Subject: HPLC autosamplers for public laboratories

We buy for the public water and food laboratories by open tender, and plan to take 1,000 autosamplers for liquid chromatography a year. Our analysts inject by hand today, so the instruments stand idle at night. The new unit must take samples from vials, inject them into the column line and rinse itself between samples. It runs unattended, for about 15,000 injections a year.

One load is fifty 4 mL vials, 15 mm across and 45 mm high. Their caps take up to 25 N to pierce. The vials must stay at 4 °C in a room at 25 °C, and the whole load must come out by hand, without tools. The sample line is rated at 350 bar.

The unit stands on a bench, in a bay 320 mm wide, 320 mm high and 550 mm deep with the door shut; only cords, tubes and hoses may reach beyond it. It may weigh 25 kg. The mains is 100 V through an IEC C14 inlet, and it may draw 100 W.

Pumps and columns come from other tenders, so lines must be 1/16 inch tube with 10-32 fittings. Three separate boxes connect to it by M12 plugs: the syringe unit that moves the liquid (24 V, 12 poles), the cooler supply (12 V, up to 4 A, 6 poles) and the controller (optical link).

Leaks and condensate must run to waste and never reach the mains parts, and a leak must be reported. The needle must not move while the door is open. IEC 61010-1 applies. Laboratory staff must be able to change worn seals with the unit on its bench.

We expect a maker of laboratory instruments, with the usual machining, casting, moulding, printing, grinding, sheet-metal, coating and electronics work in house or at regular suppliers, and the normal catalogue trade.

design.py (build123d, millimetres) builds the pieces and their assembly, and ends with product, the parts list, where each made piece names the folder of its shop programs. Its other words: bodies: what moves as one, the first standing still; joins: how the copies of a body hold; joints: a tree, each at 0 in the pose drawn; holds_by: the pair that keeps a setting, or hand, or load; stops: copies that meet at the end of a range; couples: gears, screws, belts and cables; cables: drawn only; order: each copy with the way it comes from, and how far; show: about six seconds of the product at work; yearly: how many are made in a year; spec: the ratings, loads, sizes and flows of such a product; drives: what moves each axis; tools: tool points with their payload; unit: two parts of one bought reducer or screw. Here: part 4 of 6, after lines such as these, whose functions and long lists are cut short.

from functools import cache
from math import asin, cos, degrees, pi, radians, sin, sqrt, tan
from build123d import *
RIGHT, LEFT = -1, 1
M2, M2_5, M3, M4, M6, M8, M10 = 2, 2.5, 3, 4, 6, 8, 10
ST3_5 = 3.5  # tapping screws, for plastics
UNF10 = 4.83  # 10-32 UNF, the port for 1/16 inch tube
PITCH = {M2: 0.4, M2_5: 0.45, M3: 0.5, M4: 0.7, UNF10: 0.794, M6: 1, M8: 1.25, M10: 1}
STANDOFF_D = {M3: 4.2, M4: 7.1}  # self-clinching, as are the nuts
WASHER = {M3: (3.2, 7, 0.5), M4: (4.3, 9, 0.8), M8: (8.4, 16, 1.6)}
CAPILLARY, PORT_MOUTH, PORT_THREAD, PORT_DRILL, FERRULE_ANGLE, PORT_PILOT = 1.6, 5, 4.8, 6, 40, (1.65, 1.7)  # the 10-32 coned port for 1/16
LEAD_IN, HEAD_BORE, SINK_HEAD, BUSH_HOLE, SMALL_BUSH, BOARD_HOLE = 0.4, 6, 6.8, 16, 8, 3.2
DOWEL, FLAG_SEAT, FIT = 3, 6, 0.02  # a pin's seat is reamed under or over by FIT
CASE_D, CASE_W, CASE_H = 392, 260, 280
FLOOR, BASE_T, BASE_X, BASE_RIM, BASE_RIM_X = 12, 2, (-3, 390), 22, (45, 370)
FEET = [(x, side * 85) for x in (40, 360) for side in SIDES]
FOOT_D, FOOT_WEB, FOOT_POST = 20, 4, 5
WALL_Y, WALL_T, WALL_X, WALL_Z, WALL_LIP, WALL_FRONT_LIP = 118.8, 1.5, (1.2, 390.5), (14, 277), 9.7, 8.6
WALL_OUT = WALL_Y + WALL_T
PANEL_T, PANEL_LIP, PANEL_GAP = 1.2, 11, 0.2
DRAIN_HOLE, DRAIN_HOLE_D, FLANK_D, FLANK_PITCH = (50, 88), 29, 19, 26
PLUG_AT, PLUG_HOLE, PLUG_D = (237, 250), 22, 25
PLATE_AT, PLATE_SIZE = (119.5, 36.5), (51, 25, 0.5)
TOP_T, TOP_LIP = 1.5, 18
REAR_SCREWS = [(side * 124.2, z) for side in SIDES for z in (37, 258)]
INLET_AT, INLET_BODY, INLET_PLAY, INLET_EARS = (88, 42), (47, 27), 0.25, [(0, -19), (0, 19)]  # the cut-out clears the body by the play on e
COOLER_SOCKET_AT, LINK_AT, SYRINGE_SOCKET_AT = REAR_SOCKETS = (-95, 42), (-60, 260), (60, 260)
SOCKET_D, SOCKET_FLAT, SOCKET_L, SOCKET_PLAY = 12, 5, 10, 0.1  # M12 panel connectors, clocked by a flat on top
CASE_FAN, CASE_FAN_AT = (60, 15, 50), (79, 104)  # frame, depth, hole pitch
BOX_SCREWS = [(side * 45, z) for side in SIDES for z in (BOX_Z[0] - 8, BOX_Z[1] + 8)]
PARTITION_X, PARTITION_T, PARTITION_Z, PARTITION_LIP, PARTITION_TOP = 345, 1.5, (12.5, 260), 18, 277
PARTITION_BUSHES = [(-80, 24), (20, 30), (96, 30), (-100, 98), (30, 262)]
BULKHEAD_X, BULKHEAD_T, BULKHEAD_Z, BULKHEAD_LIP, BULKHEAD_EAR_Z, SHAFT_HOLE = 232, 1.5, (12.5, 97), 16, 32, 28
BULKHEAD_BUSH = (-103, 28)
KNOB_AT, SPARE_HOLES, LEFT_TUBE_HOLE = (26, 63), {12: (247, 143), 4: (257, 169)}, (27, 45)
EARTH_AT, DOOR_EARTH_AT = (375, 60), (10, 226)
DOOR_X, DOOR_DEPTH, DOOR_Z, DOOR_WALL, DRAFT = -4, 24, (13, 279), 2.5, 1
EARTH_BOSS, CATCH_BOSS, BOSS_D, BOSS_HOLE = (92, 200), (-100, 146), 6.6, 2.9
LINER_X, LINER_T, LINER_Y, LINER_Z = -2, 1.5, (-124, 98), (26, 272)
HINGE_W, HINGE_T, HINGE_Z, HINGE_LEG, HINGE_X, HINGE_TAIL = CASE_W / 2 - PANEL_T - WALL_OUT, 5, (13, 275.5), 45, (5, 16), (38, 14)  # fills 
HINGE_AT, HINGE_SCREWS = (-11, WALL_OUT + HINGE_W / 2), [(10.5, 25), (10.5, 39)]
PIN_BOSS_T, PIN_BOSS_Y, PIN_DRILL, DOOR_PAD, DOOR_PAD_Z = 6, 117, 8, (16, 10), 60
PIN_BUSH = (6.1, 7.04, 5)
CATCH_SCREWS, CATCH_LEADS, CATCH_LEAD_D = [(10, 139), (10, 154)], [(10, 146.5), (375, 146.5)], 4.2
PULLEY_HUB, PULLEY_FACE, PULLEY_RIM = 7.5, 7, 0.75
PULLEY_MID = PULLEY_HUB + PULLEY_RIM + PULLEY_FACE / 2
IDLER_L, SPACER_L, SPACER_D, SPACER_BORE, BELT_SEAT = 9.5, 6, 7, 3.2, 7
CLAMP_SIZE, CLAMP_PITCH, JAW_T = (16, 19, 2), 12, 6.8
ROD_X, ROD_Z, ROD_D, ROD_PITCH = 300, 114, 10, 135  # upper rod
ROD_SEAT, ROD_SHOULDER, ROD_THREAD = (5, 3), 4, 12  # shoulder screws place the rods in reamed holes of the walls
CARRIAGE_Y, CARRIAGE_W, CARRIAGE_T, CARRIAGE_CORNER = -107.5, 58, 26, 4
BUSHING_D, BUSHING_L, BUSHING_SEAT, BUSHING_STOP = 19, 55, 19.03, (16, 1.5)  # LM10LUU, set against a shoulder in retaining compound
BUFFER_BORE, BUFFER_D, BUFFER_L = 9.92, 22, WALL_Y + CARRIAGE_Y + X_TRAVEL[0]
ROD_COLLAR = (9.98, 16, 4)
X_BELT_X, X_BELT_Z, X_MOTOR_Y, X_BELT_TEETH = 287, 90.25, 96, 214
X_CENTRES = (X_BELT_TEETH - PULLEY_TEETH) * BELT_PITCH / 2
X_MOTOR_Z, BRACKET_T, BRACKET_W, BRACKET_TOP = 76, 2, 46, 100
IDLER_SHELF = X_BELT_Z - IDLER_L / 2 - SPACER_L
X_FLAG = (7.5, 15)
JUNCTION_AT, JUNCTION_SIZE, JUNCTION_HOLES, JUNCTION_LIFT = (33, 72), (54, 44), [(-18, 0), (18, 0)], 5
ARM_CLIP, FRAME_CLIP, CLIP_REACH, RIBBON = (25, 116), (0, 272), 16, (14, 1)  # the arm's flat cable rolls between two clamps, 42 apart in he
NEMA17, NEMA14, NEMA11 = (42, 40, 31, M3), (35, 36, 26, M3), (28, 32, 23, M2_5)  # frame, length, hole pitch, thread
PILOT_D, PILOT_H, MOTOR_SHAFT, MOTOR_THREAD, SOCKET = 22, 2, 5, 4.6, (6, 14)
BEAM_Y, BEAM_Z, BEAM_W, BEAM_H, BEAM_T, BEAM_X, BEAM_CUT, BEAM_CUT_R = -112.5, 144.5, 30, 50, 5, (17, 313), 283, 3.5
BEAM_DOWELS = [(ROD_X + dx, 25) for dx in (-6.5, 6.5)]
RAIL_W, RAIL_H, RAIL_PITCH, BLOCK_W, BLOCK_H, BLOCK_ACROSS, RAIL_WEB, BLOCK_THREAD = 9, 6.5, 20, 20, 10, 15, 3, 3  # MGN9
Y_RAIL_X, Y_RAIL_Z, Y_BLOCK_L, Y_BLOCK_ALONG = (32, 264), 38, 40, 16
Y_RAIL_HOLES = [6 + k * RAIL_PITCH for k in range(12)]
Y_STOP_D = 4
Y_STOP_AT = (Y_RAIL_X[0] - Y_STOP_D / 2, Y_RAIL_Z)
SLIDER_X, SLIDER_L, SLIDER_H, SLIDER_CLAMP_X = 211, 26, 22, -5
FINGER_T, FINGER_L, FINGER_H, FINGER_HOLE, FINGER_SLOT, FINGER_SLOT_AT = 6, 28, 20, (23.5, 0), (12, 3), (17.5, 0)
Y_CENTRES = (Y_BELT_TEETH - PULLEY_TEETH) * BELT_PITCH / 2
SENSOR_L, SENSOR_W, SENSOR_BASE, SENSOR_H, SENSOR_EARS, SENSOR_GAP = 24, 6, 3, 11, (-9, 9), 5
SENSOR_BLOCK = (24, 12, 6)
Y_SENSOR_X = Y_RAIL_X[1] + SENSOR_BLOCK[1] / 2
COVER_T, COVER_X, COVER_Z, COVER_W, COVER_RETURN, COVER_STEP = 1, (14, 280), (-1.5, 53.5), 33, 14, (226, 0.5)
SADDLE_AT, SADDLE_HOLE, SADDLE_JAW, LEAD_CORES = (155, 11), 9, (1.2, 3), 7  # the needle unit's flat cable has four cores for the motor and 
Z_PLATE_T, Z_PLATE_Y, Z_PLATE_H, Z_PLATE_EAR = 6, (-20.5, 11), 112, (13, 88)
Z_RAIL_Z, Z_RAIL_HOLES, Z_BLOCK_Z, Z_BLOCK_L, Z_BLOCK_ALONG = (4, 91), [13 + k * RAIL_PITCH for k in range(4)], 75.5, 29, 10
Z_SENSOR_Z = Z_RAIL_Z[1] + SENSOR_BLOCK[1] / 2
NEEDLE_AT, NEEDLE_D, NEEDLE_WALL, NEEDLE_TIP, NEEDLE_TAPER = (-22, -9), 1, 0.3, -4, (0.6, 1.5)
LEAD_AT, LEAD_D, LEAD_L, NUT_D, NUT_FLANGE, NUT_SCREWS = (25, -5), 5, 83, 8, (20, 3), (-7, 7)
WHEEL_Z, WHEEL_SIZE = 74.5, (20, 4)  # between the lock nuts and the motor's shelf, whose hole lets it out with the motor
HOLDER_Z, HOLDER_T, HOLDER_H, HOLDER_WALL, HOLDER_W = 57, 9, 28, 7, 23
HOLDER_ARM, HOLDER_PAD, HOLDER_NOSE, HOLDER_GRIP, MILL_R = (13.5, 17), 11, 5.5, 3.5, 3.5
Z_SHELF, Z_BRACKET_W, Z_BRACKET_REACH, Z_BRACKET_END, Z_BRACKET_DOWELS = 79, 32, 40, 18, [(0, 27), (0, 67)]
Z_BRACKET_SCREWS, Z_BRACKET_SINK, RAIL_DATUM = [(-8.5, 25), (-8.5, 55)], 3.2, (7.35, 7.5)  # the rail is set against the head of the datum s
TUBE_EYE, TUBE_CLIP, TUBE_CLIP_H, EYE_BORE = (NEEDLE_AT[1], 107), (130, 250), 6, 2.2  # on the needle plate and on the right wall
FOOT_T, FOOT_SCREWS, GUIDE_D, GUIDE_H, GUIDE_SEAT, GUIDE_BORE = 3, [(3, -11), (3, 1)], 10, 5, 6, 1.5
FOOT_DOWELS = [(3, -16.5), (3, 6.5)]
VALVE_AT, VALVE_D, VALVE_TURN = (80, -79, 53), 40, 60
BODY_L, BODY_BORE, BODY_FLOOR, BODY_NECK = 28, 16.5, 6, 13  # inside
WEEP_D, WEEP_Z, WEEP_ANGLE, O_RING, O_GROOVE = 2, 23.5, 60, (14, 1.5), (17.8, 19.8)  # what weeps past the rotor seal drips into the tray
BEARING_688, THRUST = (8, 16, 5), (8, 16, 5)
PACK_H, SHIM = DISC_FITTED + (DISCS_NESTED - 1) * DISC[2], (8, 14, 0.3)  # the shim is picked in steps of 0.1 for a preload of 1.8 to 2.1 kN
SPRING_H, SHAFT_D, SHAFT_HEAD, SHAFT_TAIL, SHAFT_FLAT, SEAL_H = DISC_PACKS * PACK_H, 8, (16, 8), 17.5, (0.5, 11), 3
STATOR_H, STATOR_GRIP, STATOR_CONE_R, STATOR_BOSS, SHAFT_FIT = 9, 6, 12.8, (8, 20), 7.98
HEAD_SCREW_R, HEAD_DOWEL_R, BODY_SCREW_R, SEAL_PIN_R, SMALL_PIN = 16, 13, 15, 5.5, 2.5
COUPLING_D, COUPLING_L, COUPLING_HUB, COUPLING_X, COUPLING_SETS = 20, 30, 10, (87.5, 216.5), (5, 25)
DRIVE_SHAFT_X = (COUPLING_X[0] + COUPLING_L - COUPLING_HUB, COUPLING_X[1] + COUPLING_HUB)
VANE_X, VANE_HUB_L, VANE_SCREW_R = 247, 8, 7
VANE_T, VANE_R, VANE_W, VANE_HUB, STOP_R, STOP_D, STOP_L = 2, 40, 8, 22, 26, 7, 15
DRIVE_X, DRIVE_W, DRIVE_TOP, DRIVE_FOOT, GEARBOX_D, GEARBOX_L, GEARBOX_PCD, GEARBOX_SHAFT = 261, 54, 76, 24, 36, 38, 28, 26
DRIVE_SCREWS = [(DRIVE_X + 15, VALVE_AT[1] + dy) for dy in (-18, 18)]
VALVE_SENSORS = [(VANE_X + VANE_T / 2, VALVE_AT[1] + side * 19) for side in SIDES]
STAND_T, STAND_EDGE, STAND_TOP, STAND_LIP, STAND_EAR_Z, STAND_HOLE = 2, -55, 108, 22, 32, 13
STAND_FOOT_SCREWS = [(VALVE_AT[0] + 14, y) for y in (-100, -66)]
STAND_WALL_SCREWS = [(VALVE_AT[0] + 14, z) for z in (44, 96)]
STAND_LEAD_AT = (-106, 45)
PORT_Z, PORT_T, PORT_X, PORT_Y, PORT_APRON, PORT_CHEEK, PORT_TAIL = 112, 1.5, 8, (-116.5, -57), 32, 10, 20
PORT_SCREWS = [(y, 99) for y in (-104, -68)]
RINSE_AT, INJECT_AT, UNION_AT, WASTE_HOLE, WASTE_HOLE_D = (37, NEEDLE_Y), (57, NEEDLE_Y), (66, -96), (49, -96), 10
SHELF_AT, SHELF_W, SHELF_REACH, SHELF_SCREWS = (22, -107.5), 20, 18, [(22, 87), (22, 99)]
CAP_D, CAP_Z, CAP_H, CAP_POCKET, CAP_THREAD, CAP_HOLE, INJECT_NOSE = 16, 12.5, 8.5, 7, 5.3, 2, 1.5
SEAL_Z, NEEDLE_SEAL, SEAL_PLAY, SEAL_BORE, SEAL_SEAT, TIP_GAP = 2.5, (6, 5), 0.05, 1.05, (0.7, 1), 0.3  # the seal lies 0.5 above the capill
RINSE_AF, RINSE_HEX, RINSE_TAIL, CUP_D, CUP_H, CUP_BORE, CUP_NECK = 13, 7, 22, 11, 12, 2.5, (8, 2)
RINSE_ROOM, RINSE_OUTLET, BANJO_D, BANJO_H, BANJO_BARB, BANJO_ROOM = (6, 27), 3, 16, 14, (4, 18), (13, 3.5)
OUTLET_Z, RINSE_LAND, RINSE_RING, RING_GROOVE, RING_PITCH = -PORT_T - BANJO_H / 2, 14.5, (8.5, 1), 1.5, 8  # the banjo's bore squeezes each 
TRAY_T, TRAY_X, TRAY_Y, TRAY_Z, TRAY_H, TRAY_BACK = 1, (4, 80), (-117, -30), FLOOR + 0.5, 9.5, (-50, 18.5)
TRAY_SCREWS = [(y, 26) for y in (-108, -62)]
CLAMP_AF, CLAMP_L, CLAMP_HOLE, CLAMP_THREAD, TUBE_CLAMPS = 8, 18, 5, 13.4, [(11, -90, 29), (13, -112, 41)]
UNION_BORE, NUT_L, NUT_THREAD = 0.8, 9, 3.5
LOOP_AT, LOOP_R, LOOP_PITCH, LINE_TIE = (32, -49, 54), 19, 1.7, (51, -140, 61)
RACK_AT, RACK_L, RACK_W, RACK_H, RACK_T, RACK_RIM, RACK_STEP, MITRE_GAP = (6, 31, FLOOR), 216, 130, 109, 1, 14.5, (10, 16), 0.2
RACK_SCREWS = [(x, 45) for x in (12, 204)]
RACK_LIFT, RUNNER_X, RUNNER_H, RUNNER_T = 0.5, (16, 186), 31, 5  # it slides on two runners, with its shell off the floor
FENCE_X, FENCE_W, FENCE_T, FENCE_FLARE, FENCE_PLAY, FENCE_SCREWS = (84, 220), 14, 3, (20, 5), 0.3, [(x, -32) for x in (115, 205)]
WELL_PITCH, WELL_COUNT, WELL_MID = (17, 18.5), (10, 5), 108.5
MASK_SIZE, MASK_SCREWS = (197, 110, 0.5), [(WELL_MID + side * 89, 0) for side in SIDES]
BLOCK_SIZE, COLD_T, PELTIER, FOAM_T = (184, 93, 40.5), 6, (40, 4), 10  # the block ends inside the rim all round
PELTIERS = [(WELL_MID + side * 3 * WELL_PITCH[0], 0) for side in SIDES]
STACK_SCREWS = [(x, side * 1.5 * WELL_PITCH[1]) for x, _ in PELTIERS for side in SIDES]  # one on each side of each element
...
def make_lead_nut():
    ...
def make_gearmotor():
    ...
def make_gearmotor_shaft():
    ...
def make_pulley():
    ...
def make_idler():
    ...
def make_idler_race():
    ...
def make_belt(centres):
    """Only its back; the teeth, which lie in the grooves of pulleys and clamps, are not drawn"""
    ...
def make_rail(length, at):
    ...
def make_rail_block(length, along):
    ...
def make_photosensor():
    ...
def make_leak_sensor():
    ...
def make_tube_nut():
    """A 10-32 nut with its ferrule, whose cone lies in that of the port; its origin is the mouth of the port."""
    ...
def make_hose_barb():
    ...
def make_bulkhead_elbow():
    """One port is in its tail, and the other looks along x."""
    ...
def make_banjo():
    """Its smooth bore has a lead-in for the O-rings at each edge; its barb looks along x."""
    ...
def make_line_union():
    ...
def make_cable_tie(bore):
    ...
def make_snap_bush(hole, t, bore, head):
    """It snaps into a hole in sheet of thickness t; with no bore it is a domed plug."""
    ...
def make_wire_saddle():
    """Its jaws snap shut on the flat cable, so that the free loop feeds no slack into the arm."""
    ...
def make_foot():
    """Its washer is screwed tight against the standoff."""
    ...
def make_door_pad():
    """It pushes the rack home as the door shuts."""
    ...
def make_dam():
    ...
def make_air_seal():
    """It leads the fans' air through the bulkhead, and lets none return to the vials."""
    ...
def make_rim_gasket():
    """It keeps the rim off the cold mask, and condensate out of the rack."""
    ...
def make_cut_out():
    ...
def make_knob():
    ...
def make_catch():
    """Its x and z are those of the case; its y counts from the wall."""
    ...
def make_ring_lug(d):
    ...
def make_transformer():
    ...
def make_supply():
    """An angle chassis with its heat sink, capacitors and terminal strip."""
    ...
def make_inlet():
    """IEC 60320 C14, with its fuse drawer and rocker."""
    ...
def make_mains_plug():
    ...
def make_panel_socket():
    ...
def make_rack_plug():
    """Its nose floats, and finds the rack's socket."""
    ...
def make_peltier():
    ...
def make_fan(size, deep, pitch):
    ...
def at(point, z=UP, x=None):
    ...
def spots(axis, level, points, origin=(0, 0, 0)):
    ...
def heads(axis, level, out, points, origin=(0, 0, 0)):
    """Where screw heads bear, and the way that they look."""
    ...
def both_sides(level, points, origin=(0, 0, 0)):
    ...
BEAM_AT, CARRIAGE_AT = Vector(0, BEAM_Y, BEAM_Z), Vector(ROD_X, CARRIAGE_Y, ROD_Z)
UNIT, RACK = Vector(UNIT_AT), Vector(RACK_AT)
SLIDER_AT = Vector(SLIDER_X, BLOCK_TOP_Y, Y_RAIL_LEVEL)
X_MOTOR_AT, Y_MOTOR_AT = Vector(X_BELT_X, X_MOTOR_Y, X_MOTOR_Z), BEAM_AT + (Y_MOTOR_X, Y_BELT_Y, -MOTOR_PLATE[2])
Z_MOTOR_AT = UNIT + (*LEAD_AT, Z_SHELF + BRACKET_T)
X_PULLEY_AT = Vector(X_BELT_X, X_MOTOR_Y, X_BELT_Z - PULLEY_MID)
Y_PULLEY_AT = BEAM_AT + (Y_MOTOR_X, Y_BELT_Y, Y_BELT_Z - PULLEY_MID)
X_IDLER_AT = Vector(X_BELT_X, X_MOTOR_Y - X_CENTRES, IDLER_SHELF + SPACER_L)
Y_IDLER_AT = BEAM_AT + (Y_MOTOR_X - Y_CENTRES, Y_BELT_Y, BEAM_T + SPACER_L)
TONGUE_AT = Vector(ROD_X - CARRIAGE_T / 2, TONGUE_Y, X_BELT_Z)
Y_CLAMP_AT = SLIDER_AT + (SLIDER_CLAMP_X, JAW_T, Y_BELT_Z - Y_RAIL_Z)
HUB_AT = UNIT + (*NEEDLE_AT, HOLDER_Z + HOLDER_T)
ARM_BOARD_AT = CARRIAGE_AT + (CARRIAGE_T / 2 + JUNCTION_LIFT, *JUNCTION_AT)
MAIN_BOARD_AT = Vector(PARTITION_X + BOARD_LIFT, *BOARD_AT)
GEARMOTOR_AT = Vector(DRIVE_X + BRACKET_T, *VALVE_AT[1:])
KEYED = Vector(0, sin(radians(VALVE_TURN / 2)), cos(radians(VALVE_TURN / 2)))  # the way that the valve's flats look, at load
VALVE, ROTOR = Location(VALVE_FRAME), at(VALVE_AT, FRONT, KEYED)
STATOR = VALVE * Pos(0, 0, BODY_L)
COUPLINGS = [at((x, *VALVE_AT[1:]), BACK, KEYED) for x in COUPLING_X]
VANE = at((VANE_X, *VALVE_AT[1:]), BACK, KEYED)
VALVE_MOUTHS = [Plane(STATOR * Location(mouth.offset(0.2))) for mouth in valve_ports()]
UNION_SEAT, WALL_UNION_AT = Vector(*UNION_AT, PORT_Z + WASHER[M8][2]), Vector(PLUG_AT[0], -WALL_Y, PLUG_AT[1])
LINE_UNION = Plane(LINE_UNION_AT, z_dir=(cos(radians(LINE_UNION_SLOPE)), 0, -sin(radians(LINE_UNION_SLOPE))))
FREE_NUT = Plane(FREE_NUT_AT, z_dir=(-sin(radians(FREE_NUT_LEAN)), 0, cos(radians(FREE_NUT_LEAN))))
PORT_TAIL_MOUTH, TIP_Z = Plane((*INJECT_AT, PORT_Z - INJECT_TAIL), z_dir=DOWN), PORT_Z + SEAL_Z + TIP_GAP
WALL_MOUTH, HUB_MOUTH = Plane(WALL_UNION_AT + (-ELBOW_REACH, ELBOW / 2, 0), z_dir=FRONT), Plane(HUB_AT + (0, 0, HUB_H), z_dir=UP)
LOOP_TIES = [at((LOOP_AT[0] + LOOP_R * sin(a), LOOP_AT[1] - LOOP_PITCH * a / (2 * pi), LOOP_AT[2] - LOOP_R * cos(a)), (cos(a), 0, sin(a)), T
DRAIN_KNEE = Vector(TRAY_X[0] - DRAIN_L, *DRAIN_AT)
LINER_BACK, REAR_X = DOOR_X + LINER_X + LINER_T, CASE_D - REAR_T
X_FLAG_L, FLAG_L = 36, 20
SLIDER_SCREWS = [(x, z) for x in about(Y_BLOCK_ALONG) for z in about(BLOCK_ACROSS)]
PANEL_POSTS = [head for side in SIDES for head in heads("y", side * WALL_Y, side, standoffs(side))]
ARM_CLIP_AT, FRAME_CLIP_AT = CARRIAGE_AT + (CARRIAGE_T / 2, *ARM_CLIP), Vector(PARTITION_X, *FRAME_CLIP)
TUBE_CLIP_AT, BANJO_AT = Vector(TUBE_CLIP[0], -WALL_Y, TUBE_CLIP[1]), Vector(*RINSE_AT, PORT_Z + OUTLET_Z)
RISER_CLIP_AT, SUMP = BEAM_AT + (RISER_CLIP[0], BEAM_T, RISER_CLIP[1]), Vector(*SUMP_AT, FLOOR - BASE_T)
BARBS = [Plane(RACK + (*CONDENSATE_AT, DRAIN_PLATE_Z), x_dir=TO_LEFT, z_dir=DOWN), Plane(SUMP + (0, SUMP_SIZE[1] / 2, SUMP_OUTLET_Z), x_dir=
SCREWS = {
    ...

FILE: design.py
    "Slider screw": ("ISO4762 M3x10", heads("y", JAW_T + WASHER[M3][2], 1, SLIDER_SCREWS, SLIDER_AT)),
    "Y clamp screw": ("ISO4762 M3x8", heads("y", CLAMP_SIZE[2], 1, [(0, z) for z in about(CLAMP_PITCH)], Y_CLAMP_AT)),
    "Finger screw": ("ISO7380 M4x12", heads("x", -FINGER_T, -1, [FINGER_SCREW], UNIT)),
    "Datum screw": ("LOW M3x5", heads("x", 0, -1, [RAIL_DATUM], UNIT)),
    "Z rail screw": ("ISO4762 M3x8", heads("x", -RAIL_WEB, -1, [(0, Z_RAIL_Z[0] + z) for z in Z_RAIL_HOLES], UNIT)),
    "Z sensor screw": ("ISO7045 M3x14", heads("x", -SENSOR_BLOCK[2] - SENSOR_BASE, -1, [(ear, Z_SENSOR_Z) for ear in SENSOR_EARS], UNIT)),
    "Z bracket screw": ("ISO4762 M3x8", heads("x", Z_BRACKET_SINK, -1, Z_BRACKET_SCREWS, UNIT)),
    "Z motor screw": ("ISO4762 M2.5x5", heads("z", -BRACKET_T, -1, square(NEMA11[2]), Z_MOTOR_AT)),
    "Stripper screw": ("ISO7045 M3x8", heads("z", -FOOT_T, -1, FOOT_SCREWS, UNIT)),
    "Holder screw": ("ISO4762 M3x6", heads("x", -BLOCK_H - HOLDER_GRIP, -1, Z_BLOCK_SCREWS, UNIT)),
    "Lead nut screw": ("ISO4762 M3x16", heads("z", HOLDER_Z, -1, [(LEAD_AT[0], LEAD_AT[1] + y) for y in NUT_SCREWS], UNIT)),
    "Stator screw": ("ISO4762 M3x12", [((STATOR * Pos(x, y, STATOR_GRIP)).position, Vector(FRONT)) for x, y in ring(HEAD_SCREW_R, 6, 30)]),
    "Valve body screw": ("ISO4762 M4x8", heads("x", VALVE_AT[0] + STAND_T, 1, BODY_SCREWS)),
    "Coupling screw": ("ISO4026 M4x6", [((place * Pos(SHAFT_D / 2 - SHAFT_FLAT[0] + 6, 0, z)).position, KEYED) for place in COUPLINGS for z in COUPLING_SETS]),
    "Vane screw": ("ISO7045 M3x10", [((VANE * Pos(x, y, VANE_T + VANE_HUB_L)).position, Vector(BACK)) for x, y in ring(VANE_SCREW_R, 2, 90)]),
    "Vane hub screw": ("ISO4026 M4x6", [((VANE * Pos(SHAFT_D / 2 - SHAFT_FLAT[0] + 6, 0, VANE_T + VANE_HUB_L / 2)).position, KEYED)]),
    "Gearbox screw": ("ISO4762 M3x6", heads("x", -BRACKET_T, -1, ring(GEARBOX_PCD / 2, 4, 45), GEARMOTOR_AT)),
    "Stop post screw": ("ISO7045 M4x8", heads("x", 0, 1, STOP_POSTS, GEARMOTOR_AT)),
    "Drive bracket screw": ("ISO7045 M4x6", heads("z", FLOOR - BASE_T, -1, DRIVE_SCREWS)),
    "Valve sensor screw": ("ISO7045 M3x8", heads("z", FLOOR + SENSOR_BASE, 1, [(x + ear, y) for x, y in VALVE_SENSORS for ear in SENSOR_EARS])),
    "Stand screw": ("ISO7045 M4x6", heads("z", FLOOR - BASE_T, -1, STAND_FOOT_SCREWS) + heads("y", -WALL_OUT, -1, STAND_WALL_SCREWS)),
    "Leak sensor screw": ("ISO7045 M3x8", heads("x", TRAY_X[1] - TRAY_T - 2, -1, TRAY_SCREWS[:1])),
    "Tray screw": ("ISO7045 M3x5", heads("x", TRAY_X[1] - TRAY_T, -1, TRAY_SCREWS[1:])),
    "Tube clamp screw": ("ISO4026 M4x10", [(Vector(point) + (CLAMP_HOLE + CAPILLARY / 2 + 10, 0, 0), Vector(BACK)) for point in TUBE_CLAMPS]),
    "Rack pin screw": ("ISO7045 M4x6", heads("x", RACK_L + RACK_PIN_L + BULKHEAD_T, 1, RACK_PINS, RACK)),
    "Port screw": ("ISO7045 M3x5", heads("x", VALVE_AT[0] + STAND_T, 1, PORT_SCREWS)),
    "Shelf screw": ("ISO7045 M4x6", heads("y", -WALL_OUT, -1, SHELF_SCREWS)),
    "Shelf top screw": ("LOW M4x6", heads("z", PORT_Z, 1, [SHELF_AT])),
    "Rack screw": ("SEMS M3x6", both_sides(RACK_W / 2, RACK_SCREWS, RACK)),
    "Deck screw": ("ISO7380 M3x6", heads("z", SINK_TOP + DECK_T, 1, DECK_SCREWS, RACK)),
    "Stack screw": ("SPRUNG M3x30", heads("z", SINK_TOP - SINK_BASE, -1, STACK_SCREWS, RACK)),
    "Duct screw": ("ISO7045 M3x10", both_sides(RUNNER_Y + RUNNER_T, DUCT_SCREWS, RACK)),
    "Fan screw": ("TAPPING 3.5x9.5", heads("x", RACK_L, 1, FAN_SCREWS, RACK)),
    "Mask screw": ("ISO7045 M3x6", heads("z", MASK_Z + MASK_SIZE[2], 1, MASK_SCREWS, RACK)),
    "Tab screw": ("SEMS M3x6", heads("x", -TAB_T, -1, TAB_SCREWS, RACK)),
}


def behind(name, grip, only=slice(None)):
    """Where the nuts of these screws sit, and the way that they look."""
    return [(point - way * grip, -way) for point, way in SCREWS[name][1][only]]


def wall_nuts(side):
    return behind("Base screw", BASE_T + WALL_T, slice(3) if side == RIGHT else slice(3, None)) + heads("y", side * WALL_OUT, side, [KNOB_AT])


# The self-clinching nuts of each thread, by the sheet that they are pressed into
CLINCHED = {
    M3: {"Base": behind("Valve sensor screw", SENSOR_BASE + BASE_T) + behind("Fence screw", FENCE_T + BASE_T) + behind("Hood screw", HOOD_T + BASE_T),
         "Right wall": wall_nuts(RIGHT) + heads("y", -WALL_OUT, RIGHT, CATCH_SCREWS + [TUBE_CLIP]),
         "Left wall": wall_nuts(LEFT) + heads("y", WALL_OUT, LEFT, GUIDE_SCREWS + [DOOR_EARTH_AT]),
         "Top cover": behind("Top screw", WALL_T + TOP_T),
         "Rear panel": heads("x", REAR_X, -1, BOX_SCREWS + shifted(INLET_EARS, *INLET_AT)),
         "Partition": behind("Partition screw", WALL_T + PARTITION_T) + behind("X sensor screw", SENSOR_BASE + PARTITION_T) + heads("x", PARTITION_X + PARTITION_T, 1, [FRAME_CLIP]),
         "Bulkhead": behind("Bulkhead screw", WALL_T + BULKHEAD_T),
         "Valve stand": heads("x", VALVE_AT[0] + STAND_T, 1, TRAY_SCREWS),
         "Port bracket": behind("Port screw", STAND_T + PORT_T),
         "Z motor bracket": behind("Z bracket screw", Z_PLATE_T - Z_BRACKET_SINK + BRACKET_T),
         "Rack deck": behind("Rack screw", RACK_T + DECK_T),
         "Rack front": behind("Tab screw", TAB_T + RACK_T)},
    M4: {"Base": heads("z", FLOOR - BASE_T, -1, [EARTH_AT] + shifted(TRANSFORMER_HOLES, *TRANSFORMER_AT)),
         "Idler bracket": behind("X bracket screw", WALL_T + BRACKET_T, slice(2)),
         "X motor bracket": behind("X bracket screw", WALL_T + BRACKET_T, slice(2, None)),
         "Drive bracket": behind("Drive bracket screw", BASE_T + BRACKET_T),
         "Valve stand": behind("Stand screw", BASE_T + STAND_T, slice(2)) + behind("Stand screw", WALL_T + STAND_T, slice(2, None)),
         "Port shelf": behind("Shelf screw", WALL_T + BRACKET_T) + behind("Shelf top screw", PORT_T + BRACKET_T),
         "Guide strip": heads("z", GUIDE_Z - STRIP_SIZE[1], -1, STRIP_SCREWS)},
}


def clinch_nuts(d):
    return [at(point, way) * make_clinch_nut(d) for places in CLINCHED[d].values() for point, way in places]


def fitted(name):
    standard, places = SCREWS[name]
    return [at(point, way) * make_screw(standard) for point, way in places]


if __name__ == "__main__":
    hinge, rack_pin, runner, cold_plate, rack_fan = make_hinge(), make_rack_pin(), make_runner(), make_cold_plate(), make_fan(*FAN)
    hinge_pin, x_rod, belt_clamp, spacer, sensor_block = make_hinge_pin(), make_x_rod(), make_belt_clamp(), make_idler_spacer(), make_sensor_block()
    drain_tube, tube_clamp, side_foam, end_foam = make_drain_tube(), make_tube_clamp(), make_side_foam(), make_end_foam()
    bush = make_snap_bush(BUSH_HOLE, WALL_T, BUSH_HOLE - 2, BUSH_HOLE + 3)

    block_x = about(BLOCK_SIZE[0], WELL_MID)
    assembly = Compound(children=[
        # Case
        Location((0, 0, FLOOR)) * make_base(),  # Base-1
        *[Location((x, y, FLOOR - BASE_T)) * make_foot() for x, y in FEET],  # Foot
        *[at(point, DOWN) * make_ring(M4, STANDOFF_D[M4], FOOT_POST) for point in spots("z", FLOOR, FEET)],  # Foot standoff
        Location((0, -WALL_Y, 0)) * make_right_wall(),  # Right wall-1
        Location((0, WALL_Y, 0)) * make_left_wall(),  # Left wall-1
        *[at(point, way) * make_ring(M4, STANDOFF_D[M4], 10) for point, way in PANEL_POSTS],  # Panel standoff
        *[at(point, FRONT) * make_ring(M3, STANDOFF_D[M3], 6) for point in spots("x", REAR_X, REAR_SCREWS)],  # Rear standoff
        *clinch_nuts(M3),  # Small clinch nut
        *clinch_nuts(M4),  # Large clinch nut
        Location((0, -CASE_W / 2, 0)) * make_right_panel(),  # Right panel-1
        Location((0, CASE_W / 2, 0)) * make_left_panel(),  # Left panel-1
        Location((0, 0, CASE_H)) * make_top_cover(),  # Top cover-1
        Location((REAR_X, 0, 0)) * make_rear_panel(),  # Rear panel-1
        Location((CASE_D, 0, 0)) * make_rear_box(),  # Rear box-1
        Location((PARTITION_X, 0, 0)) * make_partition(),  # Partition-1
        Location((BULKHEAD_X, 0, 0)) * make_bulkhead(),  # Bulkhead-1
        Location((BULKHEAD_X, 0, FLOOR)) * make_dam(),  # Dam-1
        Location((BULKHEAD_X, *RACK_AT[1:])) * make_air_seal(),  # Air seal-1
        at((PLATE_AT[0], -CASE_W / 2, PLATE_AT[1]), TO_RIGHT, BACK) * make_rating_plate(),  # Rating plate-1
        at((PLUG_AT[0], -CASE_W / 2, PLUG_AT[1]), TO_RIGHT) * make_snap_bush(PLUG_HOLE, PANEL_T, 0, PLUG_D),  # Hole plug-1
        at((DRAIN_HOLE[0] - FLANK_PITCH, -CASE_W / 2, DRAIN_HOLE[1]), TO_RIGHT) * make_snap_bush(FLANK_D, PANEL_T, 10, FLANK_D + 1.5),  # Tube bush-1
        *[at(point, FRONT) * bush for point in spots("x", BULKHEAD_X, [BULKHEAD_BUSH]) + spots("x", PARTITION_X, PARTITION_BUSHES) + spots("x", REAR_X, [SUPPLY_BUSH])],  # Cable bush
        *[at(point, -way) * make_knob() for point, way in both_sides(WALL_Y, [KNOB_AT])],  # Knob
        Location((0, WALL_Y, GUIDE_Z)) * make_rack_guide(),  # Rack guide-1
        Location((0, STRIP_Y, GUIDE_Z)) * make_guide_strip(),  # Guide strip-1
        Location((0, 0, FLOOR)) * make_rack_fence(),  # Rack fence-1
        Location(SUMP) * make_drain_cup(),  # Drain cup-1
        # Door
        Location((DOOR_X, 0, 0)) * make_door(),  # Door-1
        Location((DOOR_X - DOOR_DEPTH + DOOR_WALL, 0, 0)) * make_window(),  # Window-1
        Location((DOOR_X + LINER_X, 0, 0)) * make_door_liner(),  # Door liner-1
        at((LINER_BACK, *EARTH_BOSS), BACK, DOWN) * make_ring_lug(ST3_5),  # Liner lug-1
        *[at((0, HINGE_AT[1], z), way, BACK) * hinge for z, way in zip(HINGE_Z, (UP, DOWN))],  # Hinge
        at((LINER_BACK, RACK_AT[1], DOOR_PAD_Z), FRONT) * make_door_pad(),  # Door pad-1
        at((*HINGE_AT, HINGE_Z[0] + HINGE_T), UP) * hinge_pin,  # Hinge pin-1
        at((*HINGE_AT, HINGE_Z[1] - HINGE_T), DOWN) * hinge_pin,  # Hinge pin-2
        *[at(mouth.offset((PIN_BUSH[2] - PIN_BOSS_T) / 2).origin + (DOOR_X, 0, 0), -mouth.z_dir) * make_ring(*PIN_BUSH) for mouth in PIN_MOUTHS],  # Hinge bush
        Location((0, -WALL_Y, 0)) * make_catch(),  # Magnet catch-1
        at((CATCH_LEADS[1][0], -WALL_Y, CATCH_LEADS[1][1]), TO_LEFT) * make_snap_bush(SMALL_BUSH, WALL_T, SMALL_BUSH - 2, SMALL_BUSH + 2),  # Wall bush-1
        at((DOOR_EARTH_AT[0], WALL_Y, DOOR_EARTH_AT[1]), TO_RIGHT, DOWN) * make_ring_lug(M3),  # Door earth lug-1
        # X axis
        *[at((ROD_X, 0, ROD_Z + z), TO_LEFT) * x_rod for z in (0, ROD_PITCH)],  # X rod
        *[at(point, -way) * make_ring(BUFFER_BORE, BUFFER_D, BUFFER_L) for point, way in both_sides(WALL_Y, [(ROD_X, ROD_Z + ROD_PITCH)])],  # Stop collar
        at((ROD_X, WALL_Y, ROD_Z), TO_RIGHT) * make_ring(*ROD_COLLAR),  # Rod collar-1
        Location(CARRIAGE_AT) * make_carriage(),  # Carriage-1
        *[at(CARRIAGE_AT + (0, CARRIAGE_W - BUSHING_STOP[1] - BUSHING_L, z), TO_LEFT) * make_ring(ROD_D + 0.02, BUSHING_D, BUSHING_L) for z in (0, ROD_PITCH)],  # Ball bushing
        at(CARRIAGE_AT + (CARRIAGE_T / 2 - 8, *X_FLAG), BACK) * make_dowel(DOWEL, X_FLAG_L),  # X flag-1
        at((PARTITION_X, *X_SENSOR_AT), FRONT, UP) * make_photosensor(),  # X sensor-1
        Location(TONGUE_AT) * make_belt_tongue(),  # Belt tongue-1
        at(TONGUE_AT - (JAW_T, 0, 0), FRONT, TO_LEFT) * belt_clamp,  # Belt clamp-1
        Location((X_BELT_X, WALL_Y, X_MOTOR_Z)) * make_x_motor_bracket(),  # X motor bracket-1
        at(X_MOTOR_AT, UP, BACK) * make_stepper(NEMA17),  # X motor-1
        at(X_MOTOR_AT, UP, BACK) * make_rotor(NEMA17, 20),  # X rotor-1
        Location(X_PULLEY_AT) * make_pulley(),  # X pulley-1
        Location((X_BELT_X, -WALL_Y, IDLER_SHELF - BRACKET_T)) * make_idler_bracket(),  # Idler bracket-1
        Location(X_IDLER_AT - (0, 0, SPACER_L)) * spacer,  # Idler spacer-1
        Location(X_IDLER_AT) * make_idler(),  # X idler-1
        Location(X_IDLER_AT) * make_idler_race(),  # X idler race-1
        at(X_IDLER_AT - (0, 0, SPACER_L + BRACKET_T), DOWN) * make_ring(*WASHER[M3]),  # Idler washer-1
        at(X_IDLER_AT - (0, 0, SPACER_L + BRACKET_T + WASHER[M3][2]), DOWN) * make_lock_nut(),  # Idler nut-1
        at((X_BELT_X, X_MOTOR_Y, X_BELT_Z), UP, TO_LEFT) * make_belt(X_CENTRES),  # X belt-1
        # Y axis
        Location(BEAM_AT) * make_beam(),  # Beam-1
        *[at(point, TO_LEFT) * make_dowel(DOWEL, 10) for point in spots("y", BEAM_T - 4, BEAM_DOWELS, BEAM_AT)],  # Beam dowel
        at(BEAM_AT + (Y_RAIL_X[0], BEAM_T, Y_RAIL_Z), TO_LEFT, BACK) * make_rail(Y_RAIL_X[1] - Y_RAIL_X[0], Y_RAIL_HOLES),  # Y rail-1
        at(SLIDER_AT - (0, BLOCK_H, 0), TO_LEFT, BACK) * make_rail_block(Y_BLOCK_L, Y_BLOCK_ALONG),  # Y block-1
        at(BEAM_AT + (Y_STOP_AT[0], 0, Y_STOP_AT[1]), TO_LEFT) * make_dowel(Y_STOP_D, 14),  # Y stop-1
        Location(Y_MOTOR_AT) * make_y_motor_plate(),  # Y motor plate-1
        at(Y_MOTOR_AT, UP, TO_LEFT) * make_stepper(NEMA14),  # Y motor-1
        at(Y_MOTOR_AT, UP, BACK) * make_rotor(NEMA14, 23),  # Y rotor-1
        Location(Y_PULLEY_AT) * make_pulley(),  # Y pulley-1
        Location(Y_IDLER_AT - (0, 0, SPACER_L)) * spacer,  # Idler spacer-2
        Location(Y_IDLER_AT) * make_idler(),  # Y idler-1
        Location(Y_IDLER_AT) * make_idler_race(),  # Y idler race-1
        Location(Y_PULLEY_AT + (0, 0, PULLEY_MID)) * make_belt(Y_CENTRES),  # Y belt-1
        at(BEAM_AT + (Y_SENSOR_X, BEAM_T, Y_RAIL_Z), TO_LEFT, UP) * sensor_block,  # Sensor block-1
        at(BEAM_AT + (Y_SENSOR_X, BEAM_T + SENSOR_BLOCK[2], Y_RAIL_Z), TO_LEFT, UP) * make_photosensor(),  # Y sensor-1
        Location(SLIDER_AT) * make_slider(),  # Slider-1
        *[at(point, TO_LEFT) * make_ring(*WASHER[M3]) for point in spots("y", JAW_T, SLIDER_SCREWS, SLIDER_AT)],  # Slider washer
        at(SLIDER_AT + (SLIDER_L / 2 - FLAG_SEAT, JAW_T / 2, 0), BACK) * make_dowel(DOWEL, FLAG_L),  # Y flag-1
        at(Y_CLAMP_AT, TO_LEFT, BACK) * belt_clamp,  # Belt clamp-2
        Location(BEAM_AT + (0, 0, BEAM_H)) * make_lead_channel(),  # Lead channel-1
        Location(BEAM_AT) * make_arm_cover(),  # Arm cover-1
        Location(BEAM_AT + (0, BEAM_W, 0)) * make_arm_side(),  # Arm side-1
        Location(BEAM_AT + (*SADDLE_AT, COVER_Z[1])) * make_wire_saddle(),  # Wire saddle-1
        at(ARM_BOARD_AT, BACK, TO_LEFT) * make_arm_board(),  # Arm board-1
        *[at(point, FRONT) * make_ring(3.2, 6, JUNCTION_LIFT) for point in spots("x", 0, JUNCTION_HOLES, ARM_BOARD_AT)],  # Board spacer
        at(ARM_CLIP_AT, BACK, TO_LEFT) * make_ribbon_clamp(),  # Ribbon clamp-1
        at(FRAME_CLIP_AT, FRONT, TO_LEFT) * make_ribbon_clamp(),  # Ribbon clamp-2
        at(RISER_CLIP_AT, TO_LEFT, UP) * make_ribbon_clamp(),  # Ribbon clamp-3
        # Z axis
        Location(UNIT) * make_needle_plate(),  # Needle plate-1
        *[at(point, FRONT) * make_dowel(DOWEL, 10) for point in spots("x", Z_PLATE_T - 0.5, FINGER_DOWELS, UNIT)],  # Finger dowel
        *[at(point, BACK) * make_dowel(DOWEL, 8) for point in spots("x", 0.5, Z_BRACKET_DOWELS, UNIT)],  # Bracket dowel
        *[at(point, DOWN) * make_dowel(SMALL_PIN, 6) for point in spots("z", 3.5, FOOT_DOWELS, UNIT)],  # Foot dowel
        at(UNIT + (0, *TUBE_EYE), FRONT, UP) * make_cable_holder(-NEEDLE_AT[0]),  # Long cable holder-1
        at(TUBE_CLIP_AT, TO_LEFT, BACK) * make_cable_holder(TUBE_CLIP_H),  # Short cable holder-1
        at(UNIT + (0, 0, Z_RAIL_Z[0]), FRONT, UP) * make_rail(Z_RAIL_Z[1] - Z_RAIL_Z[0], Z_RAIL_HOLES),  # Z rail-1
        at(UNIT + (0, 0, Z_BLOCK_Z), FRONT, UP) * make_rail_block(Z_BLOCK_L, Z_BLOCK_ALONG),  # Z block-1
        at(UNIT + (0, 0, Z_SENSOR_Z), FRONT, TO_LEFT) * sensor_block,  # Sensor block-2
        at(UNIT + (-SENSOR_BLOCK[2], 0, Z_SENSOR_Z), FRONT, TO_LEFT) * make_photosensor(),  # Z sensor-1
        Location(UNIT + (Z_PLATE_T, 0, Z_SHELF)) * make_z_motor_bracket(),  # Z motor bracket-1
        at(Z_MOTOR_AT, DOWN, TO_RIGHT) * make_stepper(NEMA11),  # Z motor-1
        at(Z_MOTOR_AT, DOWN, TO_RIGHT) * make_rotor(NEMA11, LEAD_L, False),  # Lead screw-1
        Location(UNIT + (*LEAD_AT, HOLDER_Z + HOLDER_T)) * make_lead_nut(),  # Lead nut-1
        Location(UNIT + (*LEAD_AT, WHEEL_Z)) * make_needle_wheel(),  # Needle wheel-1
        *[at(point, way, BACK) * make_lock_nut() for point, way in behind("Lead nut screw", HOLDER_T + NUT_FLANGE[1])],  # Lock nut
        Location(UNIT + (0, 0, HOLDER_Z)) * make_needle_holder(),  # Needle holder-1
        Location(UNIT + (-BLOCK_H - HOLDER_WALL / 2, 0, HOLDER_Z + HOLDER_H - FLAG_SEAT)) * make_dowel(DOWEL, FLAG_L),  # Z flag-1
        Location(HUB_AT) * make_needle_hub(),  # Needle hub-1
        Location(UNIT + (*NEEDLE_AT, NEEDLE_TIP)) * make_needle(),  # Needle-1
        Location(HUB_MOUTH) * make_tube_nut(),  # Needle nut-1
        Location(UNIT) * make_stripper_foot(),  # Stripper foot-1
        Location(UNIT + (*NEEDLE_AT, -FOOT_T)) * make_needle_guide(),  # Needle guide-1
        at(WALL_UNION_AT, TO_LEFT, FRONT) * make_bulkhead_elbow(),  # Syringe union-1
        at(WALL_UNION_AT - (0, WALL_T, 0), TO_RIGHT) * make_nut(M8, 13, 4),  # Syringe union nut-1
        Location(WALL_MOUTH) * make_tube_nut(),  # Syringe tube nut-1
        # Valve
        Location((VALVE_AT[0], 0, 0)) * make_valve_stand(),  # Valve stand-1
        at((VALVE_AT[0], *STAND_LEAD_AT), FRONT) * make_snap_bush(SMALL_BUSH, STAND_T, SMALL_BUSH - 2, SMALL_BUSH + 2),  # Stand bush-1
        VALVE * make_valve_body(),  # Valve body-1
        VALVE * make_ring(10.7, *BEARING_688[1:]),  # Valve bearing-1
        VALVE * make_ring(BEARING_688[0], 10.6, BEARING_688[2]),  # Valve bearing ring-1
        VALVE * Pos(0, 0, BODY_FLOOR) * make_disc_springs(),  # Disc springs-1
        VALVE * Pos(0, 0, BODY_FLOOR + SPRING_H) * make_ring(*SHIM),  # Shim-1
        VALVE * Pos(0, 0, BODY_FLOOR + SPRING_H + SHIM[2]) * make_ring(THRUST[0] + 0.2, THRUST[1], THRUST[2] / 2),  # Thrust race-1
        VALVE * Pos(0, 0, BODY_FLOOR + SPRING_H + SHIM[2] + THRUST[2] / 2) * make_ring(*THRUST[:2], THRUST[2] / 2),  # Thrust ring-1
        ROTOR * make_valve_shaft(),  # Valve shaft-1
        ROTOR * Pos(0, 0, sum(O_GROOVE) / 2) * make_o_ring(*O_RING),  # Shaft ring-1
        *[ROTOR * Pos(x, y, BODY_L - SEAL_H - 3.5) * make_dowel(SMALL_PIN, 6) for x, y in SEAL_PINS],  # Seal pin
        ROTOR * Pos(0, 0, BODY_L - SEAL_H) * make_rotor_seal(),  # Rotor seal-1
        *[STATOR * Pos(x, y, -3.5) * make_dowel(SMALL_PIN, 6) for x, y in ring(HEAD_DOWEL_R, 2)],  # Stator pin
        STATOR * make_stator(),  # Stator-1
        *[Location(mouth) * make_tube_nut() for mouth in VALVE_MOUTHS],  # Valve nut
        *[place * make_jaw_coupling() for place in COUPLINGS],  # Coupling
        at((DRIVE_SHAFT_X[0], *VALVE_AT[1:]), BACK, KEYED) * make_drive_shaft(),  # Drive shaft-1
        VANE * make_vane(),  # Vane-1
        VANE * Pos(0, 0, VANE_T) * make_vane_hub(),  # Vane hub-1
        Location((DRIVE_X, VALVE_AT[1], FLOOR)) * make_drive_bracket(),  # Drive bracket-1
        *[at(point, FRONT) * make_ring(M4, STOP_D, STOP_L) for point in spots("x", -BRACKET_T, STOP_POSTS, GEARMOTOR_AT)],  # Stop post
        at(GEARMOTOR_AT, FRONT, TO_RIGHT) * make_gearmotor(),  # Valve motor-1
        at(GEARMOTOR_AT, FRONT, KEYED) * make_gearmotor_shaft(),  # Valve motor shaft-1
        *[Location(point) * make_photosensor() for point in spots("z", FLOOR, VALVE_SENSORS)],  # Valve sensor
        # Ports and drip tray
        Location((0, 0, PORT_Z)) * make_port_bracket(),  # Port bracket-1
        Location((SHELF_AT[0], -WALL_Y, PORT_Z - PORT_T)) * make_port_shelf(),  # Port shelf-1
        Location((*INJECT_AT, PORT_Z)) * make_injection_port(),  # Injection port-1
        Location((*INJECT_AT, PORT_Z + SEAL_Z)) * make_needle_seal(),  # Needle seal-1
        Location((*INJECT_AT, PORT_Z + SEAL_Z + NEEDLE_SEAL[1])) * make_seal_spacer(),  # Seal spacer-1
        Location((*INJECT_AT, PORT_Z + CAP_Z)) * make_port_cap(),  # Port cap-1
        at((*INJECT_AT, PORT_Z - PORT_T), DOWN, BACK) * make_nut(M10, 16, 5),  # Port nut-1
        at((*RINSE_AT, PORT_Z), UP, TO_RIGHT) * make_rinse_port(),  # Rinse port-1
        *[Location(BANJO_AT + (0, 0, z)) * make_o_ring(*RINSE_RING) for z in about(RING_PITCH)],  # Rinse ring
        Location((*RINSE_AT, PORT_Z)) * make_rinse_well(),  # Rinse well-1
        at(BANJO_AT, UP, TO_RIGHT) * make_banjo(),  # Banjo-1
        at(BANJO_AT - (0, 0, BANJO_H / 2), DOWN, BACK) * make_nut(M10, 16, 5),  # Port nut-2
        Location((*RINSE_AT, PORT_Z + RINSE_HEX)) * make_rinse_cup(),  # Rinse cup-1
        Location((*UNION_AT, PORT_Z)) * make_ring(*WASHER[M8]),  # Waste washer-1
        Location(UNION_SEAT) * make_waste_union(),  # Waste union-1
        at((*UNION_AT, PORT_Z - PORT_T), DOWN, BACK) * make_nut(M8, 13, 4),  # Thin nut-1
        Location(PORT_TAIL_MOUTH) * make_tube_nut(),  # Port tube nut-1
        Location((0, 0, TRAY_Z)) * make_drip_tray(),  # Drip tray-1
        Location((TRAY_X[0], 0, TRAY_Z)) * make_tray_front(),  # Tray front-1
        Location((TRAY_X[1] - TRAY_T, 0, TRAY_Z)) * make_tray_back(),  # Tray back-1
        at(DRAIN_KNEE, BACK, TO_RIGHT) * drain_tube,  # Drain tube-1
        at(DRAIN_KNEE, TO_RIGHT, BACK) * drain_tube,  # Drain tube-2
        Location((TRAY_X[1] - TRAY_T, *TRAY_SCREWS[0])) * make_leak_sensor(),  # Leak sensor-1
        *[at(point, BACK, UP) * tube_clamp for point in TUBE_CLAMPS],  # Tube clamp
        Location(LINE_UNION) * make_line_union(),  # Line union-1

        Location(LINE_UNION) * make_tube_nut(),  # Line nut-1
        Location(FREE_NUT) * make_tube_nut(),  # Column fitting-1
        *[place * make_cable_tie(6) for place in LOOP_TIES],  # Cable tie
        at(LINE_TIE, (0.4, 0, 1), TO_RIGHT) * make_cable_tie(6),  # Line tie-1
        # Cooled rack
        Location(RACK) * make_rack_front(),  # Rack front-1
        Location(RACK) * make_pull_tab(),  # Pull tab-1
        Location(RACK) * make_rack_back(),  # Rack back-1
        Location(RACK + (0, 0, SINK_TOP)) * make_rack_deck(),  # Rack deck-1
        Location(RACK + (0, 0, SINK_TOP)) * make_heat_sink(),  # Heat sink-1
        Location(RACK + (0, 0, DUCT_Z)) * make_air_duct(),  # Air duct-1
        *[Location(RACK + (0, y, 0)) * runner for y in (-RUNNER_Y - RUNNER_T, RUNNER_Y)],  # Runner
        at(RACK + (CUT_OUT_AT[0], SINK_W / 2, CUT_OUT_AT[1]), TO_LEFT, BACK) * make_cut_out(),  # Cut-out-1
        *[Location(point) * make_peltier() for point in spots("z", SINK_TOP, PELTIERS, RACK)],  # Peltier element
        *[Location(point) * cold_plate for point in spots("z", COLD_Z, PELTIERS, RACK)],  # Cold plate
        Location(RACK + (0, 0, SINK_TOP + DECK_T)) * make_floor_foam(),  # Floor foam-1
        Location(RACK + (0, 0, DRAIN_PLATE_Z)) * make_drain_plate(),  # Drain plate-1
        *[Location(place) * make_hose_barb() for place in BARBS],  # Hose barb
        Location(RACK + (0, 0, BLOCK_Z)) * make_well_block(),  # Well block-1
        at(RACK + (block_x[1], 0, DRAIN_PLATE_Z + PROBE_Z), FRONT) * make_dowel(PROBE_D - 0.1, PROBE_L),  # Thermistor-1
        Location(RACK + (0, 0, MASK_Z)) * make_well_mask(),  # Well mask-1
        Location(RACK + (0, 0, MASK_Z + MASK_SIZE[2])) * make_rim_gasket(),  # Rim gasket-1
        *[at(RACK + (WELL_MID, y, COLD_Z), TO_RIGHT, BACK) * side_foam for y in (-BLOCK_SIZE[1] / 2, BLOCK_SIZE[1] / 2 + FOAM_T)],  # Side foam
        *[at(RACK + (x, 0, COLD_Z), BACK, TO_LEFT) * end_foam for x in (block_x[0] - FOAM_T, block_x[1])],  # End foam
        *[at(point, FRONT, TO_LEFT) * rack_fan for point in spots("x", RACK_L - RACK_T, FANS, RACK)],  # Fan
        at(RACK + (RACK_L, *RACK_SOCKET_AT), BACK, UP) * make_panel_socket(),  # Rack socket-1
        at(RACK + (RACK_L + RACK_PIN_L, *RACK_SOCKET_AT), FRONT, UP) * make_rack_plug(),  # Rack plug-1
        *[at(point, FRONT) * rack_pin for point in spots("x", RACK_L + RACK_PIN_L, RACK_PINS, RACK)],  # Rack pin
        # Electrics
        at(MAIN_BOARD_AT, BACK, TO_LEFT) * make_main_board(),  # Main board-1
        *[at(point, BACK) * make_ring(M3, STANDOFF_D[M3], BOARD_LIFT) for point in spots("x", -BOARD_LIFT, BOARD_HOLES, MAIN_BOARD_AT)],  # Board standoff
        Location((*TRANSFORMER_AT, FLOOR)) * make_transformer(),  # Transformer-1
        Location((0, TRANSFORMER_AT[1], FLOOR)) * make_transformer_hood(),  # Transformer hood-1
        Location((CASE_D, *SUPPLY_AT)) * make_supply(),  # DC supply-1
        at((CASE_D, *INLET_AT), BACK, TO_LEFT) * make_inlet(),  # Mains inlet-1
        at((CASE_D, INLET_AT[0] + 10, INLET_AT[1]), BACK, TO_LEFT) * make_mains_plug(),  # Mains plug-1
        Location((*EARTH_AT, FLOOR)) * make_ring(4.3, 8, LUG_T),  # Earth washer-1
        at((*EARTH_AT, FLOOR + LUG_T), UP, FRONT) * make_ring_lug(M4),  # Earth lug-1
        at((CASE_D, *CASE_FAN_AT), BACK, TO_LEFT) * make_fan(*CASE_FAN),  # Case fan-1
        at((CASE_D, *COOLER_SOCKET_AT), BACK, UP) * make_panel_socket(),  # Cooler socket-1
        at((CASE_D, *LINK_AT), BACK, UP) * make_panel_socket(),  # Link socket-1
        at((CASE_D, *SYRINGE_SOCKET_AT), BACK, UP) * make_panel_socket(),  # Syringe socket-1
        *[at(point, FRONT, UP) * make_nut(SOCKET_D, 14, 2) for point in spots("x", REAR_X, REAR_SOCKETS) + spots("x", RACK_L - RACK_T, [RACK_SOCKET_AT], RACK)],  # Socket nut
        at(RACK + (RACK_L + RACK_PIN_L + BULKHEAD_T, *RACK_SOCKET_AT), BACK, UP) * make_nut(SOCKET_D, 14, 2),  # Socket nut-5
        # Screws
        *fitted("Foot screw"),  # Foot screw
        *fitted("Base screw"),  # Base screw
        *fitted("Panel screw"),  # Panel screw
        *fitted("Top screw"),  # Top screw
        *fitted("Partition screw"),  # Partition screw
        *fitted("Bulkhead screw"),  # Bulkhead screw
        *fitted("Rear screw"),  # Rear screw
        *fitted("Box screw"),  # Box screw
        *fitted("Inlet screw"),  # Inlet screw
        *fitted("Supply screw"),  # Supply screw
        *fitted("Case fan screw"),  # Case fan screw
        *fitted("Transformer screw"),  # Transformer screw
        *fitted("Hood screw"),  # Hood screw
        *fitted("Drain cup screw"),  # Drain cup screw
        *fitted("Earth screw"),  # Earth screw
        *fitted("Door earth screw"),  # Door earth screw
        *fitted("Board screw"),  # Board screw
        *fitted("Lower hinge screw"),  # Lower hinge screw
        *fitted("Upper hinge screw"),  # Upper hinge screw
        *fitted("Catch screw"),  # Catch screw
        *fitted("Liner screw"),  # Liner screw
        *fitted("Guide screw"),  # Guide screw
        *fitted("Strip screw"),  # Strip screw
        *fitted("Fence screw"),  # Fence screw
        *fitted("Rod screw"),  # Rod screw
        *fitted("X bracket screw"),  # X bracket screw
        *fitted("X motor screw"),  # X motor screw
        *fitted("X pulley screw"),  # X pulley screw
        *fitted("X idler screw"),  # X idler screw
        *fitted("X clamp screw"),  # X clamp screw
        *fitted("X sensor screw"),  # X sensor screw
        *fitted("Tongue screw"),  # Tongue screw
        *fitted("Arm board screw"),  # Arm board screw
        *fitted("Beam screw"),  # Beam screw
        *fitted("Y rail screw"),  # Y rail screw
        *fitted("Y motor screw"),  # Y motor screw
        *fitted("Motor plate screw"),  # Motor plate screw
        *fitted("Y pulley screw"),  # Y pulley screw
        *fitted("Y idler screw"),  # Y idler screw
        *fitted("Y sensor screw"),  # Y sensor screw
        *fitted("Channel screw"),  # Channel screw
        *fitted("Side screw"),  # Side screw
        *fitted("Cover screw"),  # Cover screw
        *fitted("Tip screw"),  # Tip screw
        *fitted("Slider screw"),  # Slider screw
        *fitted("Y clamp screw"),  # Y clamp screw
        *fitted("Finger screw"),  # Finger screw
        *fitted("Datum screw"),  # Datum screw
        *fitted("Z rail screw"),  # Z rail screw
        *fitted("Z sensor screw"),  # Z sensor screw
        *fitted("Z bracket screw"),  # Z bracket screw
        *fitted("Z motor screw"),  # Z motor screw
        *fitted("Stripper screw"),  # Stripper screw
        *fitted("Holder screw"),  # Holder screw
        *fitted("Lead nut screw"),  # Lead nut screw
        *fitted("Stator screw"),  # Stator screw
        *fitted("Valve body screw"),  # Valve body screw
        *fitted("Coupling screw"),  # Coupling screw
        *fitted("Vane screw"),  # Vane screw
        *fitted("Vane hub screw"),  # Vane hub screw
        *fitted("Gearbox screw"),  # Gearbox screw
        *fitted("Stop post screw"),  # Stop post screw
        *fitted("Drive bracket screw"),  # Drive bracket screw
        *fitted("Valve sensor screw"),  # Valve sensor screw
        *fitted("Stand screw"),  # Stand screw
        *fitted("Leak sensor screw"),  # Leak sensor screw
        *fitted("Tray screw"),  # Tray screw
        *fitted("Tube clamp screw"),  # Tube clamp screw
        *fitted("Rack pin screw"),  # Rack pin screw
        *fitted("Port screw"),  # Port screw
        *fitted("Shelf screw"),  # Shelf screw
        *fitted("Shelf top screw"),  # Shelf top screw
        *fitted("Rack screw"),  # Rack screw
        *fitted("Deck screw"),  # Deck screw
        *fitted("Stack screw"),  # Stack screw
        *fitted("Duct screw"),  # Duct screw
        *fitted("Fan screw"),  # Fan screw
        *fitted("Mask screw"),  # Mask screw
        *fitted("Tab screw"),  # Tab screw
    ])


# What the lists below are written with

def each(name, count=None):
    return [f"{name}-{k + 1}" for k in range(count or (len(SCREWS[name][1]) if name in SCREWS else 1))]


def all_of(*names):
    return [copy for name in names for copy in ([name] if name[-1].isdigit() or name[0] == "@" else each(name))]


def put(names, way=None, travel=60, **more):
    step = {"put": all_of(*([names] if isinstance(names, str) else names))}
    return {**step, **({"from": list(way), "travel": travel} if way else {}), **more}


def drive_in(name, only=None, **more):
    """One step for each way that these screws look."""
    standard, places = SCREWS[name]
    steps = {}
    for k, (copy, (_, way)) in enumerate(zip(each(name), places)):
        if only is None or k in only:
            steps.setdefault(tuple(round(v, 4) for v in way), []).append(copy)
    return [put(copies, way, float(standard.split("x")[1]) + 3, **more) for way, copies in steps.items()]


def group(name, *steps):
    return {"group": name, "steps": list(steps)}


NUTS_OF = {}
for name, d in (("Small clinch nut", M3), ("Large clinch nut", M4)):
    for k, (host, way) in enumerate((host, way) for host, places in CLINCHED[d].items() for _, way in places):
        NUTS_OF.setdefault(host, {}).setdefault(tuple(round(v) for v in way), []).append(f"{name}-{k + 1}")


def with_nuts(host):
    """A sheet, and its clinch nuts from each side."""
    return [put(host), *[put(copies, way, 6) for way, copies in NUTS_OF[host].items()]]


def made(material, finish, *names):
    return {name: {"folder": name.lower().replace(" ", "_"), "material": material, "finish": finish} for name in names}


def bought(what, material, finish, grams, threads=(), **more):
    return {"bought": what, "material": material, "finish": finish, "grams": grams, **({"threads": list(threads)} if threads else {}), **more}


def thread(male, d, z0, z1, u=0, v=0, pitch=None):
    return {"male": male, "d": d, "pitch": pitch or PITCH[d], "from": [u, v, z0], "to": [u, v, z1]}


def bought_screw(standard):
    kind, d, length, _ = screw_sizes(standard)
    if kind == "SHOULDER":
        return {"bought": "shoulder screw 5 x 4, M4 x 8", "material": "stainless steel 303", "finish": BRIGHT, "threads": [thread(True, d, -ROD_SHOULDER, -length)]}
    if kind in CAPTIVE or kind == "LOW":
        sold_as = CAPTIVE[kind][0] if kind in CAPTIVE else "low pan head screw {} with cross recess"
        return {"bought": sold_as.format(standard.split()[1]), "material": "stainless steel 304", "finish": BRIGHT, "threads": [thread(True, d, 0, -length)]}
    return {"bought": standard, "finish": BRIGHT}


def motor_threads(points, d):
    return [thread(False, d, 0, -MOTOR_THREAD, u, v) for u, v in points]


def block_threads(along):
    return [thread(False, M3, BLOCK_H, BLOCK_H - BLOCK_THREAD, u, v) for u in about(along) for v in about(BLOCK_ACROSS)]


def pairs(copies, host, kind):
    return [[copy, host, kind] for copy in copies]


CREAM, STEEL, BRIGHT, ALU, BLACK, WHITE = "#d9d6c8 paint", "zinc steel", "stainless steel", "aluminium", "black plastic", "white plastic"
X_STEPPER, Y_STEPPER = "stepper motor NEMA 17, 1.8 deg, 1 A, 4 ohm, 6 mH, 0.3 N m", "stepper motor NEMA 14, 1.8 deg, 0.8 A, 5.4 ohm, 7 mH, 0.16 N m"
Z_STEPPER = "stepper motor NEMA 11, 0.67 A, 5.6 ohm, 4.2 mH, 0.06 N m, with lead screw Tr5x2 and acetal nut"
VALVE_STEPPER = X_STEPPER + ", with planetary gearbox 14:1"  # 0.22 N m at 560 rpm, which is 2.4 N m at the valve
IDLER = "idler pulley MXL 20 teeth on two ball bearings"
TUBE_NUT = bought("tube nut 10-32 UNF with ferrule, for 1/16 inch tube", "stainless steel 316", BRIGHT, 3, [thread(True, UNF10, 1, -NUT_THREAD)])
PHOTOSENSOR = bought("slotted photosensor 5 V, 5 mm gap", "PC", BLACK, 3)
PULLEY = bought("timing pulley MXL 20 teeth, bore 5", "aluminium 6061-T6", ALU, 5, [{"male": False, "d": M3, "pitch": PITCH[M3], "from": [6.5, 0, PULLEY_HUB / 2], "to": [2, 0, PULLEY_HUB / 2]}])
SOCKET_THREAD = [thread(True, SOCKET_D, 0, -SOCKET_L, pitch=0.75)]

PIECES = {
    **made("steel DC01", CREAM, "Base", "Right wall", "Left wall", "Right panel", "Left panel", "Top cover", "Bulkhead"),
    **made("steel DC01", "#c4c3b8 paint", "Arm cover", "Arm side"),
    **made("steel DC01", "#4a4b48 paint", "Partition", "Transformer hood"),
    **made("steel DC01", "#66624c paint", "Rear box"),
    **made("steel DC01", STEEL, "Rear panel", "Door liner", "X motor bracket", "Idler bracket", "Z motor bracket", "Drive bracket", "Vane", "Belt clamp"),
    **made("stainless steel 304", BRIGHT, "Port bracket", "Port shelf", "Valve stand", "Drip tray", "Tray front", "Tray back", "Drain tube", "Rack fence"),
    **made("stainless steel 304", BRIGHT, "Rack guide", "Guide strip", "Rack front", "Rack back", "Rack deck", "Air duct", "Stripper foot", "Lead channel"),
    **made("stainless steel 303", BRIGHT, "Hinge pin", "Valve shaft", "Drive shaft", "Valve body", "Port cap", "Tube clamp", "Rack pin", "Needle guide"),
    **made("stainless steel 316", BRIGHT, "Stator", "Injection port", "Seal spacer", "Rinse port", "Rinse well", "Waste union", "Needle hub", "Needle"),
    **made("hardened shaft steel", "chrome", "X rod"),
    **made("aluminium 6061-T6", ALU, "Hinge", "Carriage", "Belt tongue", "Slider", "Sensor block", "Needle plate", "Needle holder", "Idler spacer", "Vane hub", "Cold plate", "Needle wheel"),
    **made("aluminium 6061-T6", "anodised aluminium", "Well block", "Drain plate"),
    **made("aluminium 6063-T6", ALU, "Beam"),
    **made("aluminium 6063-T6", "anodised aluminium", "Heat sink"),
    **made("aluminium 5052-H32", ALU, "Y motor plate", "Rating plate"),
